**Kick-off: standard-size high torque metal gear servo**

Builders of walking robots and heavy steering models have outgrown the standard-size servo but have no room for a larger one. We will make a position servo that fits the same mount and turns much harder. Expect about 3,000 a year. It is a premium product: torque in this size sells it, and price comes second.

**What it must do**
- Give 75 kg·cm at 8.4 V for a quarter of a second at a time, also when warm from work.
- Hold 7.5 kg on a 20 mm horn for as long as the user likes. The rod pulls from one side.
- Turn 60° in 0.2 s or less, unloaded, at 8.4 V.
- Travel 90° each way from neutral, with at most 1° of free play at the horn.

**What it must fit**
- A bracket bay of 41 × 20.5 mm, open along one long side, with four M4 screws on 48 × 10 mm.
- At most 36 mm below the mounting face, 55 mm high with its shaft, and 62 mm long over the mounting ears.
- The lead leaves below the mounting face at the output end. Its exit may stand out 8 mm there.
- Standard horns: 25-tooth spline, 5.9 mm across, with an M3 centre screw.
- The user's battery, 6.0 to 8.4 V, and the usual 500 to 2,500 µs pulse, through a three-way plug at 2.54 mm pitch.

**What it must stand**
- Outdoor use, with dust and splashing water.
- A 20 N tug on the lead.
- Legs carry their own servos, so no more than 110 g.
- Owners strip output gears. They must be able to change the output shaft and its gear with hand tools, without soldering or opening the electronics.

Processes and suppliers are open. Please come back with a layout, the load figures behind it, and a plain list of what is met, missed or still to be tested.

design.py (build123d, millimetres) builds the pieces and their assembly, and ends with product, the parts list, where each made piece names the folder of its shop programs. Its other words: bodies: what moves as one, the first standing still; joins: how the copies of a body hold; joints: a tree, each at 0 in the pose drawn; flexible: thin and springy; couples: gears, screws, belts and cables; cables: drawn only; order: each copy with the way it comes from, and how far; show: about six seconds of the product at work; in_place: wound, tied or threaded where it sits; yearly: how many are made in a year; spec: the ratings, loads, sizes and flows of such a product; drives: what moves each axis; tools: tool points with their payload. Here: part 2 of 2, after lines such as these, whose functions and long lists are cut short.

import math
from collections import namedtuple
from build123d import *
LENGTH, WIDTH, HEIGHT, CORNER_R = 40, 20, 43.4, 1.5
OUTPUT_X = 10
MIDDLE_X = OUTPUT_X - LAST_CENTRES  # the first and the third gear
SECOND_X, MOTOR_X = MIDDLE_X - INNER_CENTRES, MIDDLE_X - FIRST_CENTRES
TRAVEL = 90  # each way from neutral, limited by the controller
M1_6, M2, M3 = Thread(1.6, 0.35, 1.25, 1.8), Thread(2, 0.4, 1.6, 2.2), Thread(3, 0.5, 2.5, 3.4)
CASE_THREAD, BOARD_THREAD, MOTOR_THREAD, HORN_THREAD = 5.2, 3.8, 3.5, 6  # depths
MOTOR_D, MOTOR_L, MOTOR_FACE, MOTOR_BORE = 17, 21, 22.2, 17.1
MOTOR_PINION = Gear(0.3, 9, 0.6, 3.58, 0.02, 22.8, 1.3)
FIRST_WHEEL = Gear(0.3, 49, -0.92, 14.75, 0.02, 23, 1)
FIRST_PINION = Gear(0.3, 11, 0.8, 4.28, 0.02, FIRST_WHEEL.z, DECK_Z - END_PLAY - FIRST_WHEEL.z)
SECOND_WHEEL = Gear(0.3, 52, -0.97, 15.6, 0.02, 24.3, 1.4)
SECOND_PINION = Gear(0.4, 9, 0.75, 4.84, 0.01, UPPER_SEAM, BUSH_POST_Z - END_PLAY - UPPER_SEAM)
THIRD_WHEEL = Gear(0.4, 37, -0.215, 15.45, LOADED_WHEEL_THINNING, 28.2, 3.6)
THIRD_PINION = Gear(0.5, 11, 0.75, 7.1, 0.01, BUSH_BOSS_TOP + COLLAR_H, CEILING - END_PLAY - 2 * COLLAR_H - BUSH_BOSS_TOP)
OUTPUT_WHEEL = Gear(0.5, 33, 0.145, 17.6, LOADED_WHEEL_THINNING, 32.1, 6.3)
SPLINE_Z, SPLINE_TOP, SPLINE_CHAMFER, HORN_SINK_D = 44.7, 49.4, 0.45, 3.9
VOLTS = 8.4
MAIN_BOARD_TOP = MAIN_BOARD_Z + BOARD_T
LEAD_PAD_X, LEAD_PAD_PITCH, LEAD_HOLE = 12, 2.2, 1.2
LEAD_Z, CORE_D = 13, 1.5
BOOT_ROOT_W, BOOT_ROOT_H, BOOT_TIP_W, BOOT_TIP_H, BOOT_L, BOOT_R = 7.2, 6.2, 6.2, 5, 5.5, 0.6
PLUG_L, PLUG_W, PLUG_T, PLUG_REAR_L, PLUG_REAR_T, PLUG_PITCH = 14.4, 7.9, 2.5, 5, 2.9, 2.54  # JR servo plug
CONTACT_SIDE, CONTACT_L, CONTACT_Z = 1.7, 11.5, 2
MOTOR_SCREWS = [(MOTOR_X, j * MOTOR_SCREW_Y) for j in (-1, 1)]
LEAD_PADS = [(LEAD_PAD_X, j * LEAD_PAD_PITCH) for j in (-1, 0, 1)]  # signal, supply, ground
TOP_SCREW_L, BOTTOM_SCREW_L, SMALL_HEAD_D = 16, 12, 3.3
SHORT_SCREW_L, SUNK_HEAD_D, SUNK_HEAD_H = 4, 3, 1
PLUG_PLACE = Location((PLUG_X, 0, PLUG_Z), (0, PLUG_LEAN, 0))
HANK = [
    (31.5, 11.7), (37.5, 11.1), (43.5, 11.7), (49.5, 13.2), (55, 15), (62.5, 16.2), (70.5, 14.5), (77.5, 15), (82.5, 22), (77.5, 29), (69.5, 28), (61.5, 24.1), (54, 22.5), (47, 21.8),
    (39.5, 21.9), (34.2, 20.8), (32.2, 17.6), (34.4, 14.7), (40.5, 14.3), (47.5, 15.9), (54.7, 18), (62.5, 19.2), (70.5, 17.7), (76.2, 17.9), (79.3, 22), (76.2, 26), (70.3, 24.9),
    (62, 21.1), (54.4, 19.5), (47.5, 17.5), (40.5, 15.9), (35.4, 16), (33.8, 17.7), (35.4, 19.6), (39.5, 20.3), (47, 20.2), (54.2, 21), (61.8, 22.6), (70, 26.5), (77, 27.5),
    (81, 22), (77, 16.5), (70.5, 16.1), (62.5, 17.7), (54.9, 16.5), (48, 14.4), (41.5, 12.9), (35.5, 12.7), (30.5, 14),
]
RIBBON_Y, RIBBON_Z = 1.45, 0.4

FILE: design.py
def lead_core(j, finish):
    """One core of the lead (-1 signal, 0 supply, 1 ground), from its pad through the boot and the hank to its contact."""
    bend = 3 * CORE_D + 0.2
    contact = PLUG_PLACE * Location((0, j * PLUG_PITCH, CONTACT_Z))
    mouth = PLUG_PLACE * Location((0, j * PLUG_PITCH, 0))
    along_plug = list(contact.z_axis.direction)
    return {"d": CORE_D, "finish": finish, "through": [
        ["case", [*LEAD_PADS[j + 1], MAIN_BOARD_TOP], [0, 0, 1]],
        ["case", [LEAD_PAD_X, j * (LEAD_PAD_PITCH + CORE_D) / 2, LEAD_Z - bend], [0, 0, 1]],
        ["case", [LEAD_PAD_X + bend, j * CORE_D, LEAD_Z], [1, 0, 0]],
        ["case", [LENGTH / 2 + BOOT_L, j * CORE_D, LEAD_Z], [1, 0, 0]],
        *[["case", [x, j * RIBBON_Y, z + (j + 1) * RIBBON_Z]] for x, z in HANK],
        ["case", list(mouth.position), along_plug],
        ["case", list(contact.position), along_plug],
    ]}


def copies(name, count):
    return [f"{name}-{k + 1}" for k in range(count)]


def hinge(name, body, x, z):
    return {"name": name, "type": "hinge", "on": "case", "moves": body, "at": [x, 0, z], "axis": [0, 0, 1]}


def male(thread, length, head=0):
    return [{"male": True, "d": thread.d, "pitch": thread.pitch, "from": [0, 0, -head], "to": [0, 0, -length]}]


UP, DOWN = [0, 0, 1], [0, 0, -1]
CASE_METAL = {"material": "aluminium 6061-T6", "finish": "#15181c anodised"}
GEAR_STEEL = {"material": "case-hardening steel 16MnCr5", "finish": "steel"}
BRONZE = {"material": "phosphor bronze", "finish": "bronze"}
MOTOR = "coreless motor 17 x 21, ball bearings, knurled shaft 1.5, 8.4 V 2 A, 20500 rpm, 0.86 ohm, 7.8 mNm rated, 38 mNm stall"
UPPER = {"bought": "ball bearing 618/8, 8 x 16 x 4, open, C0 710 N", "material": "bearing steel", "finish": "ground steel"}
LOWER = {"bought": "ball bearing 618/6, 6 x 13 x 3.5, open, C0 440 N", "material": "bearing steel", "finish": "ground steel"}
PLUG = "JR servo plug, 3 contacts at 2.54, 3 A lasting"
STAGES = [(OUTPUT_WHEEL, THIRD_PINION), (THIRD_WHEEL, SECOND_PINION), (SECOND_WHEEL, FIRST_PINION), (FIRST_WHEEL, MOTOR_PINION)]
RATIOS = [wheel.teeth / pinion.teeth for wheel, pinion in STAGES]  # 317 : 1 in all
MOTOR_RPM, MOTOR_OHMS, LEAD_OHMS, LASTING_AMPS = 20500, 0.86, 0.08, 2  # plug, lead, bridge and shunt count with the lead
EFFICIENCY = 0.68  # at a friction of 0.1: plain journals 0.81, four meshes 0.87, ball bearings and seal 0.97
TORQUE_AN_AMP = VOLTS / (MOTOR_RPM * math.pi / 30) * math.prod(RATIOS) * EFFICIENCY  # N m at the spline
STALL_AMPS = VOLTS / (MOTOR_OHMS + LEAD_OHMS)
STALL_TORQUE, RATED_TORQUE = round(TORQUE_AN_AMP * STALL_AMPS, 2), round(TORQUE_AN_AMP * LASTING_AMPS, 1)
# A stall puts 2410 MPa on the last flanks and 1080 MPa on their roots, 610 N on the upper bearing and 360 N on the lower; the rated torque, 1140 and 240 MPa
HORN_R = 20  # the user's horn

product = {
    "name": "75 kg cm metal-gear servo",
    "yearly": 3000,
    "pieces": {
        "Top case": {"folder": "top_case", **CASE_METAL},
        "Middle case": {"folder": "middle_case", **CASE_METAL},
        "Gear deck": {"folder": "gear_deck", **CASE_METAL},
        "Bottom cover": {"folder": "bottom_cover", **CASE_METAL},
        "Output gear": {"folder": "output_gear", **GEAR_STEEL, "finish": "nickel"},
        "Third wheel": {"folder": "third_wheel", **GEAR_STEEL},
        "Third pinion": {"folder": "third_pinion", **GEAR_STEEL},
        "Second wheel": {"folder": "second_wheel", **GEAR_STEEL},
        "Second pinion": {"folder": "second_pinion", **GEAR_STEEL},
        "First wheel": {"folder": "first_wheel", **GEAR_STEEL},
        "First pinion": {"folder": "first_pinion", **GEAR_STEEL},
        "Motor pinion": {"folder": "motor_pinion", "material": "alloy steel 42CrMo4", "finish": "steel"},
        "Pin bush": {"folder": "pin_bush", **BRONZE},
        "Third bush": {"folder": "third_bush", **BRONZE},
        "Magnet carrier": {"folder": "magnet_carrier", "material": "brass C360", "finish": "brass"},
        "Cable boot": {"folder": "cable_boot", "material": "rubber NBR", "finish": "black rubber"},
        "Cover gasket": {"folder": "cover_gasket", "material": "silicone", "finish": "black rubber"},
        "Thermal pad": {"folder": "thermal_pad", "material": "silicone", "finish": "grey rubber"},  # ceramic-filled sheet
        "Main board": {"folder": "main_board", "material": "FR4", "finish": "green plastic"},
        "Sensor board": {"folder": "sensor_board", "material": "FR4", "finish": "green plastic"},
        "Motor can": {"bought": MOTOR, "material": "steel, nickel plated", "finish": "nickel", "grams": 22.5, "threads": [
            {"male": False, "d": M1_6.d, "pitch": M1_6.pitch, "from": [0, y, 0], "to": [0, y, -MOTOR_THREAD]} for _, y in MOTOR_SCREWS]},
        "Motor rotor": {"bought": MOTOR, "material": "copper winding on a steel shaft", "finish": "copper", "grams": 1.5},
        "Upper bearing outer ring": {**UPPER, "grams": 1.55},
        "Upper bearing balls": {**UPPER, "grams": 0.55},
        "Upper bearing inner ring": {**UPPER, "grams": 1},
        "Lower bearing outer ring": {**LOWER, "grams": 1.05},
        "Lower bearing balls": {**LOWER, "grams": 0.3},
        "Lower bearing inner ring": {**LOWER, "grams": 0.55},
        "Encoder magnet": {"bought": "neodymium magnet 4 x 2, magnetised across its diameter", "material": "neodymium", "finish": "nickel", "grams": 0.19},
        "Case ring": {"bought": "O-ring 29 x 0.6, NBR", "material": "rubber NBR", "finish": "black rubber", "grams": 0.03},
        "Shaft ring": {"bought": "O-ring 5 x 0.8, NBR", "material": "rubber NBR", "finish": "black rubber", "grams": 0.01},
        "Top screw": {"bought": "socket cap screw M2 x 16, small head, A2", "material": "stainless steel 304", "finish": "stainless steel", "grams": 0.45, "threads": male(M2, TOP_SCREW_L)},
        "Bottom screw": {"bought": "socket cap screw M2 x 12, small head, A2", "material": "stainless steel 304", "finish": "stainless steel", "grams": 0.36, "threads": male(M2, BOTTOM_SCREW_L)},
        "Motor screw": {"bought": "countersunk screw M1.6 x 4, ISO 7046, A2", "material": "stainless steel 304", "finish": "stainless steel", "grams": 0.07, "threads": male(M1_6, SHORT_SCREW_L, SUNK_HEAD_H)},
        "Sensor screw": {"bought": "ISO7045 M1.6x4", "material": "stainless steel 304", "finish": "stainless steel"},  # not magnetic
        "Board screw": {"bought": "ISO7045 M1.6x4"},
        "High-side MOSFET": {"bought": "P-channel MOSFET DMP3013SFV, 30 V 12 A", "material": "epoxy", "finish": "black plastic", "grams": 0.03},
        "Low-side MOSFET": {"bought": "N-channel MOSFET DMN3008SFG, 30 V 17 A", "material": "epoxy", "finish": "black plastic", "grams": 0.03},
        "Sensor socket": {"bought": "socket strip 1 x 3, pitch 2.54, 8.5 high, 3 A", "material": "PBT", "finish": "black plastic", "grams": 0.2},
        "Sensor plug": {"bought": "pin header 1 x 3, pitch 2.54, 3 A", "material": "brass pins in PBT", "finish": "black plastic", "grams": 0.18},
        "Plug housing": {"bought": PLUG, "material": "PA6", "finish": "black plastic", "grams": 0.25},
        "Plug contact": {"bought": PLUG, "material": "brass, gold plated", "finish": "gold", "grams": 0.08},
        "Twist tie": {"bought": "twist tie, coated wire 0.8", "material": "steel wire in PVC", "finish": "black plastic", "grams": 0.05, "flexible": True},
    },
    "bodies": {
        "case": ["Middle case-1"],
        "output shaft": ["Output gear-1", "Upper bearing inner ring-1", "Lower bearing inner ring-1", "Magnet carrier-1", "Encoder magnet-1"],
        "third gear": ["Third wheel-1", "Third pinion-1"],
        "second gear": ["Second wheel-1", "Second pinion-1"],
        "first gear": ["First wheel-1", "First pinion-1"],
        "rotor": ["Motor rotor-1", "Motor pinion-1"],
    },
    "joins": [
        *[[f"{bush} bush-{k}", holder, "press"] for bush in ("Pin", "Third") for k, holder in ((1, "Gear deck-1"), (2, "Top case-1"))],
        ["Motor pinion-1", "Motor rotor-1", "press"],
        *[[f"{gear} pinion-1", f"{gear} wheel-1", "press"] for gear in ("First", "Second", "Third")],
        # Each bearing has one tight ring and one that slides; all four are drawn at the nominal size
        ["Lower bearing outer ring-1", "Gear deck-1", "press"],  # seat M7, journal g5
        ["Upper bearing inner ring-1", "Output gear-1", "press"],  # journal k5, seat H7
        ["Magnet carrier-1", "Output gear-1", "glue"],
        ["Encoder magnet-1", "Magnet carrier-1", "glue"],
        *[[part, "Main board-1", "solder"] for part in (*copies("High-side MOSFET", 2), *copies("Low-side MOSFET", 2), "Sensor socket-1")],
        ["Sensor plug-1", "Sensor board-1", "solder"],
        ["Motor can-1", "Main board-1", "solder"],  # by its two tabs, on the board's outer face
        ["Sensor plug-1", "Sensor socket-1", "press"],  # spring contacts that pull apart by hand
    ],
    "joints": [
        {**hinge("output", "output shaft", OUTPUT_X, OUTPUT_WHEEL.z), "range": [-TRAVEL, TRAVEL]},
        hinge("third gear", "third gear", MIDDLE_X, THIRD_WHEEL.z),
        hinge("second gear", "second gear", SECOND_X, SECOND_PINION.z),
        hinge("first gear", "first gear", MIDDLE_X, FIRST_WHEEL.z),
        hinge("rotor", "rotor", MOTOR_X, MOTOR_FACE),
    ],
    "couples": [
        {"follows": "third gear", "drive": "output", "ratio": -RATIOS[0], "between": ["Third pinion-1", "Output gear-1"]},
        {"follows": "second gear", "drive": "third gear", "ratio": -RATIOS[1], "between": ["Second pinion-1", "Third wheel-1"]},
        {"follows": "first gear", "drive": "second gear", "ratio": -RATIOS[2], "between": ["First pinion-1", "Second wheel-1"]},
        {"follows": "rotor", "drive": "first gear", "ratio": -RATIOS[3], "between": ["Motor pinion-1", "First wheel-1"]},
    ],
    "drives": [{"joint": "output", "by": ["Motor can-1", "Motor rotor-1"], "rated": RATED_TORQUE, "peak": STALL_TORQUE, "speed": round(6 * MOTOR_RPM / math.prod(RATIOS)), "brake": False}],
    "tools": [{"on": "Output gear-1", "at": [OUTPUT_X + HORN_R, 0, SPLINE_TOP], "payload_kg": 7.5}],
    # Supply, 6.0 to 8.4 V from the user's battery through plug and lead (red, brown): 20 mA idle, 2 A at the rated torque, 9 A for a moment at stall.
    # 3.3 V, 20 mA, from regulator U2 on the main board: feeds the controller U1, the shunt's amplifier U5 and, through the header, the encoder.
    # Motor: bridge Q1 to Q4 (12 A and 17 A) with gate drivers U3 and U4; its two tabs are soldered to the main board.
    # Encoder: chip on the sensor board, its angle to U1's converter through the header. Neutral is where it gives half its supply.
    # Command: the pulse on the orange core, to U1's timer.
    # Overload: U1 samples U5 (0.3 V/A, 3 mA a count) in each on-time, and from it works out the winding's heat (0.5 J/K, 6 K/W) over the thermistor beside the motor.
    # At 110 C it folds the current back to what keeps that, 2 A at most, which the plug bears too: a stall lasts 0.6 s from cold, 0.3 s from 70 C, and 5 A about 2 s.
    # There is no brake, fan, fuse or stop button: the supply is the user's to fuse and to cut.
    "cables": [lead_core(-1, "#ffa800 plastic"), lead_core(0, "#d42a14 plastic"), lead_core(1, "#5c2c1e plastic")],
    # Every screw is set with threadlocker; teeth, journals, bearings and O-rings are greased. Neither is drawn
    "order": [
        {"put": ["Middle case-1"]},
        {"group": "encoder", "steps": [{"put": ["Sensor board-1"]}, {"put": ["Sensor plug-1"], "from": DOWN, "travel": 6}]},
        {"put": ["@encoder"], "from": DOWN, "travel": 18},
        {"put": copies("Sensor screw", 2), "from": DOWN, "travel": 18},
        # Motor, main board and lead are soldered together on the bench, and plug into the encoder as they go in: nothing is soldered in the case
        {"group": "drive", "steps": [
            {"put": ["Main board-1"]},
            {"put": [*copies("High-side MOSFET", 2), *copies("Low-side MOSFET", 2)], "from": DOWN, "travel": 4},
            {"put": ["Sensor socket-1"], "from": UP, "travel": 6},
            {"put": ["Motor can-1", "Motor rotor-1"], "from": [-1, 0, 0], "travel": 8},
            {"put": ["Motor pinion-1"], "from": UP, "travel": 5}]},
        {"put": ["Cable boot-1"], "from": DOWN, "travel": 14},  # it sits on the lead, and is led into its slot ahead of the board
        {"put": ["@drive"], "from": DOWN, "travel": 26},
        {"put": copies("Motor screw", 2), "from": UP, "travel": 12},
        {"put": copies("Board screw", 2), "from": DOWN, "travel": 8},
        {"group": "cover", "steps": [{"put": ["Bottom cover-1"]}, {"put": ["Thermal pad-1", "Cover gasket-1"], "from": UP, "travel": 14}]},
        {"put": ["@cover"], "from": DOWN, "travel": 14},
        {"put": copies("Bottom screw", 4), "from": DOWN, "travel": 18},
        {"group": "first gear", "steps": [{"put": ["First wheel-1"]}, {"put": ["First pinion-1"], "from": UP, "travel": 4}]},
        {"put": ["@first gear"], "from": UP, "travel": 10},
        {"group": "deck", "steps": [
            {"put": ["Gear deck-1"]},
            {"put": ["Pin bush-1", "Third bush-1"], "from": UP, "travel": 8},
            {"put": ["Lower bearing outer ring-1", "Lower bearing balls-1", "Lower bearing inner ring-1"], "from": UP, "travel": 8},
            {"put": ["Second pinion-1"], "from": UP, "travel": 8},
            {"put": ["Second wheel-1"], "from": DOWN, "travel": 5},
            {"put": ["Case ring-1"], "from": DOWN, "travel": 6},
            {"put": ["Case ring-2"], "from": UP, "travel": 8}]},
        {"put": ["@deck"], "from": UP, "travel": 10},
        {"group": "third gear", "steps": [{"put": ["Third wheel-1"]}, {"put": ["Third pinion-1"], "from": UP, "travel": 12}]},
        {"put": ["@third gear"], "from": UP, "travel": 14},
        {"group": "output gear", "steps": [
            {"put": ["Output gear-1"]},
            {"put": ["Upper bearing outer ring-1", "Upper bearing balls-1", "Upper bearing inner ring-1"], "from": UP, "travel": 12},
            {"put": ["Shaft ring-1"], "from": UP, "travel": 9},
            {"put": ["Magnet carrier-1"], "from": DOWN, "travel": 6},
            {"put": ["Encoder magnet-1"], "from": DOWN, "travel": 5}]},
        {"put": ["@output gear"], "from": UP, "travel": 26},
        {"group": "top", "steps": [{"put": ["Top case-1"]}, {"put": ["Pin bush-2", "Third bush-2"], "from": DOWN, "travel": 16}]},
        {"put": ["@top"], "from": UP, "travel": 24},  # it finds the bearing first, then the third journal, then the deck's rim and the second journal
        {"put": copies("Top screw", 4), "from": UP, "travel": 26},
        {"put": ["Plug housing-1", *copies("Plug contact", 3)], "from": [1, 0, 0], "travel": 12},  # comes crimped to the lead
        {"put": ["Twist tie-1"], "in_place": "tied"},
    ],
    "show": [
        {"move": {"output": TRAVEL}, "seconds": 1.2},
        {"move": {"output": -TRAVEL}, "seconds": 2},
        {"move": {"output": TRAVEL / 2}, "seconds": 1.4},
        {"move": {"output": -TRAVEL / 2}, "seconds": 0.8},
        {"move": {"output": 0}, "seconds": 0.6},
    ],
    "spec": {
        "grams": 101,
        "volts": VOLTS,
        "loads": [{"joint": "output", "newton_metres": STALL_TORQUE}],
        "mates": [["Output gear-1", "M3"]],
    },
}
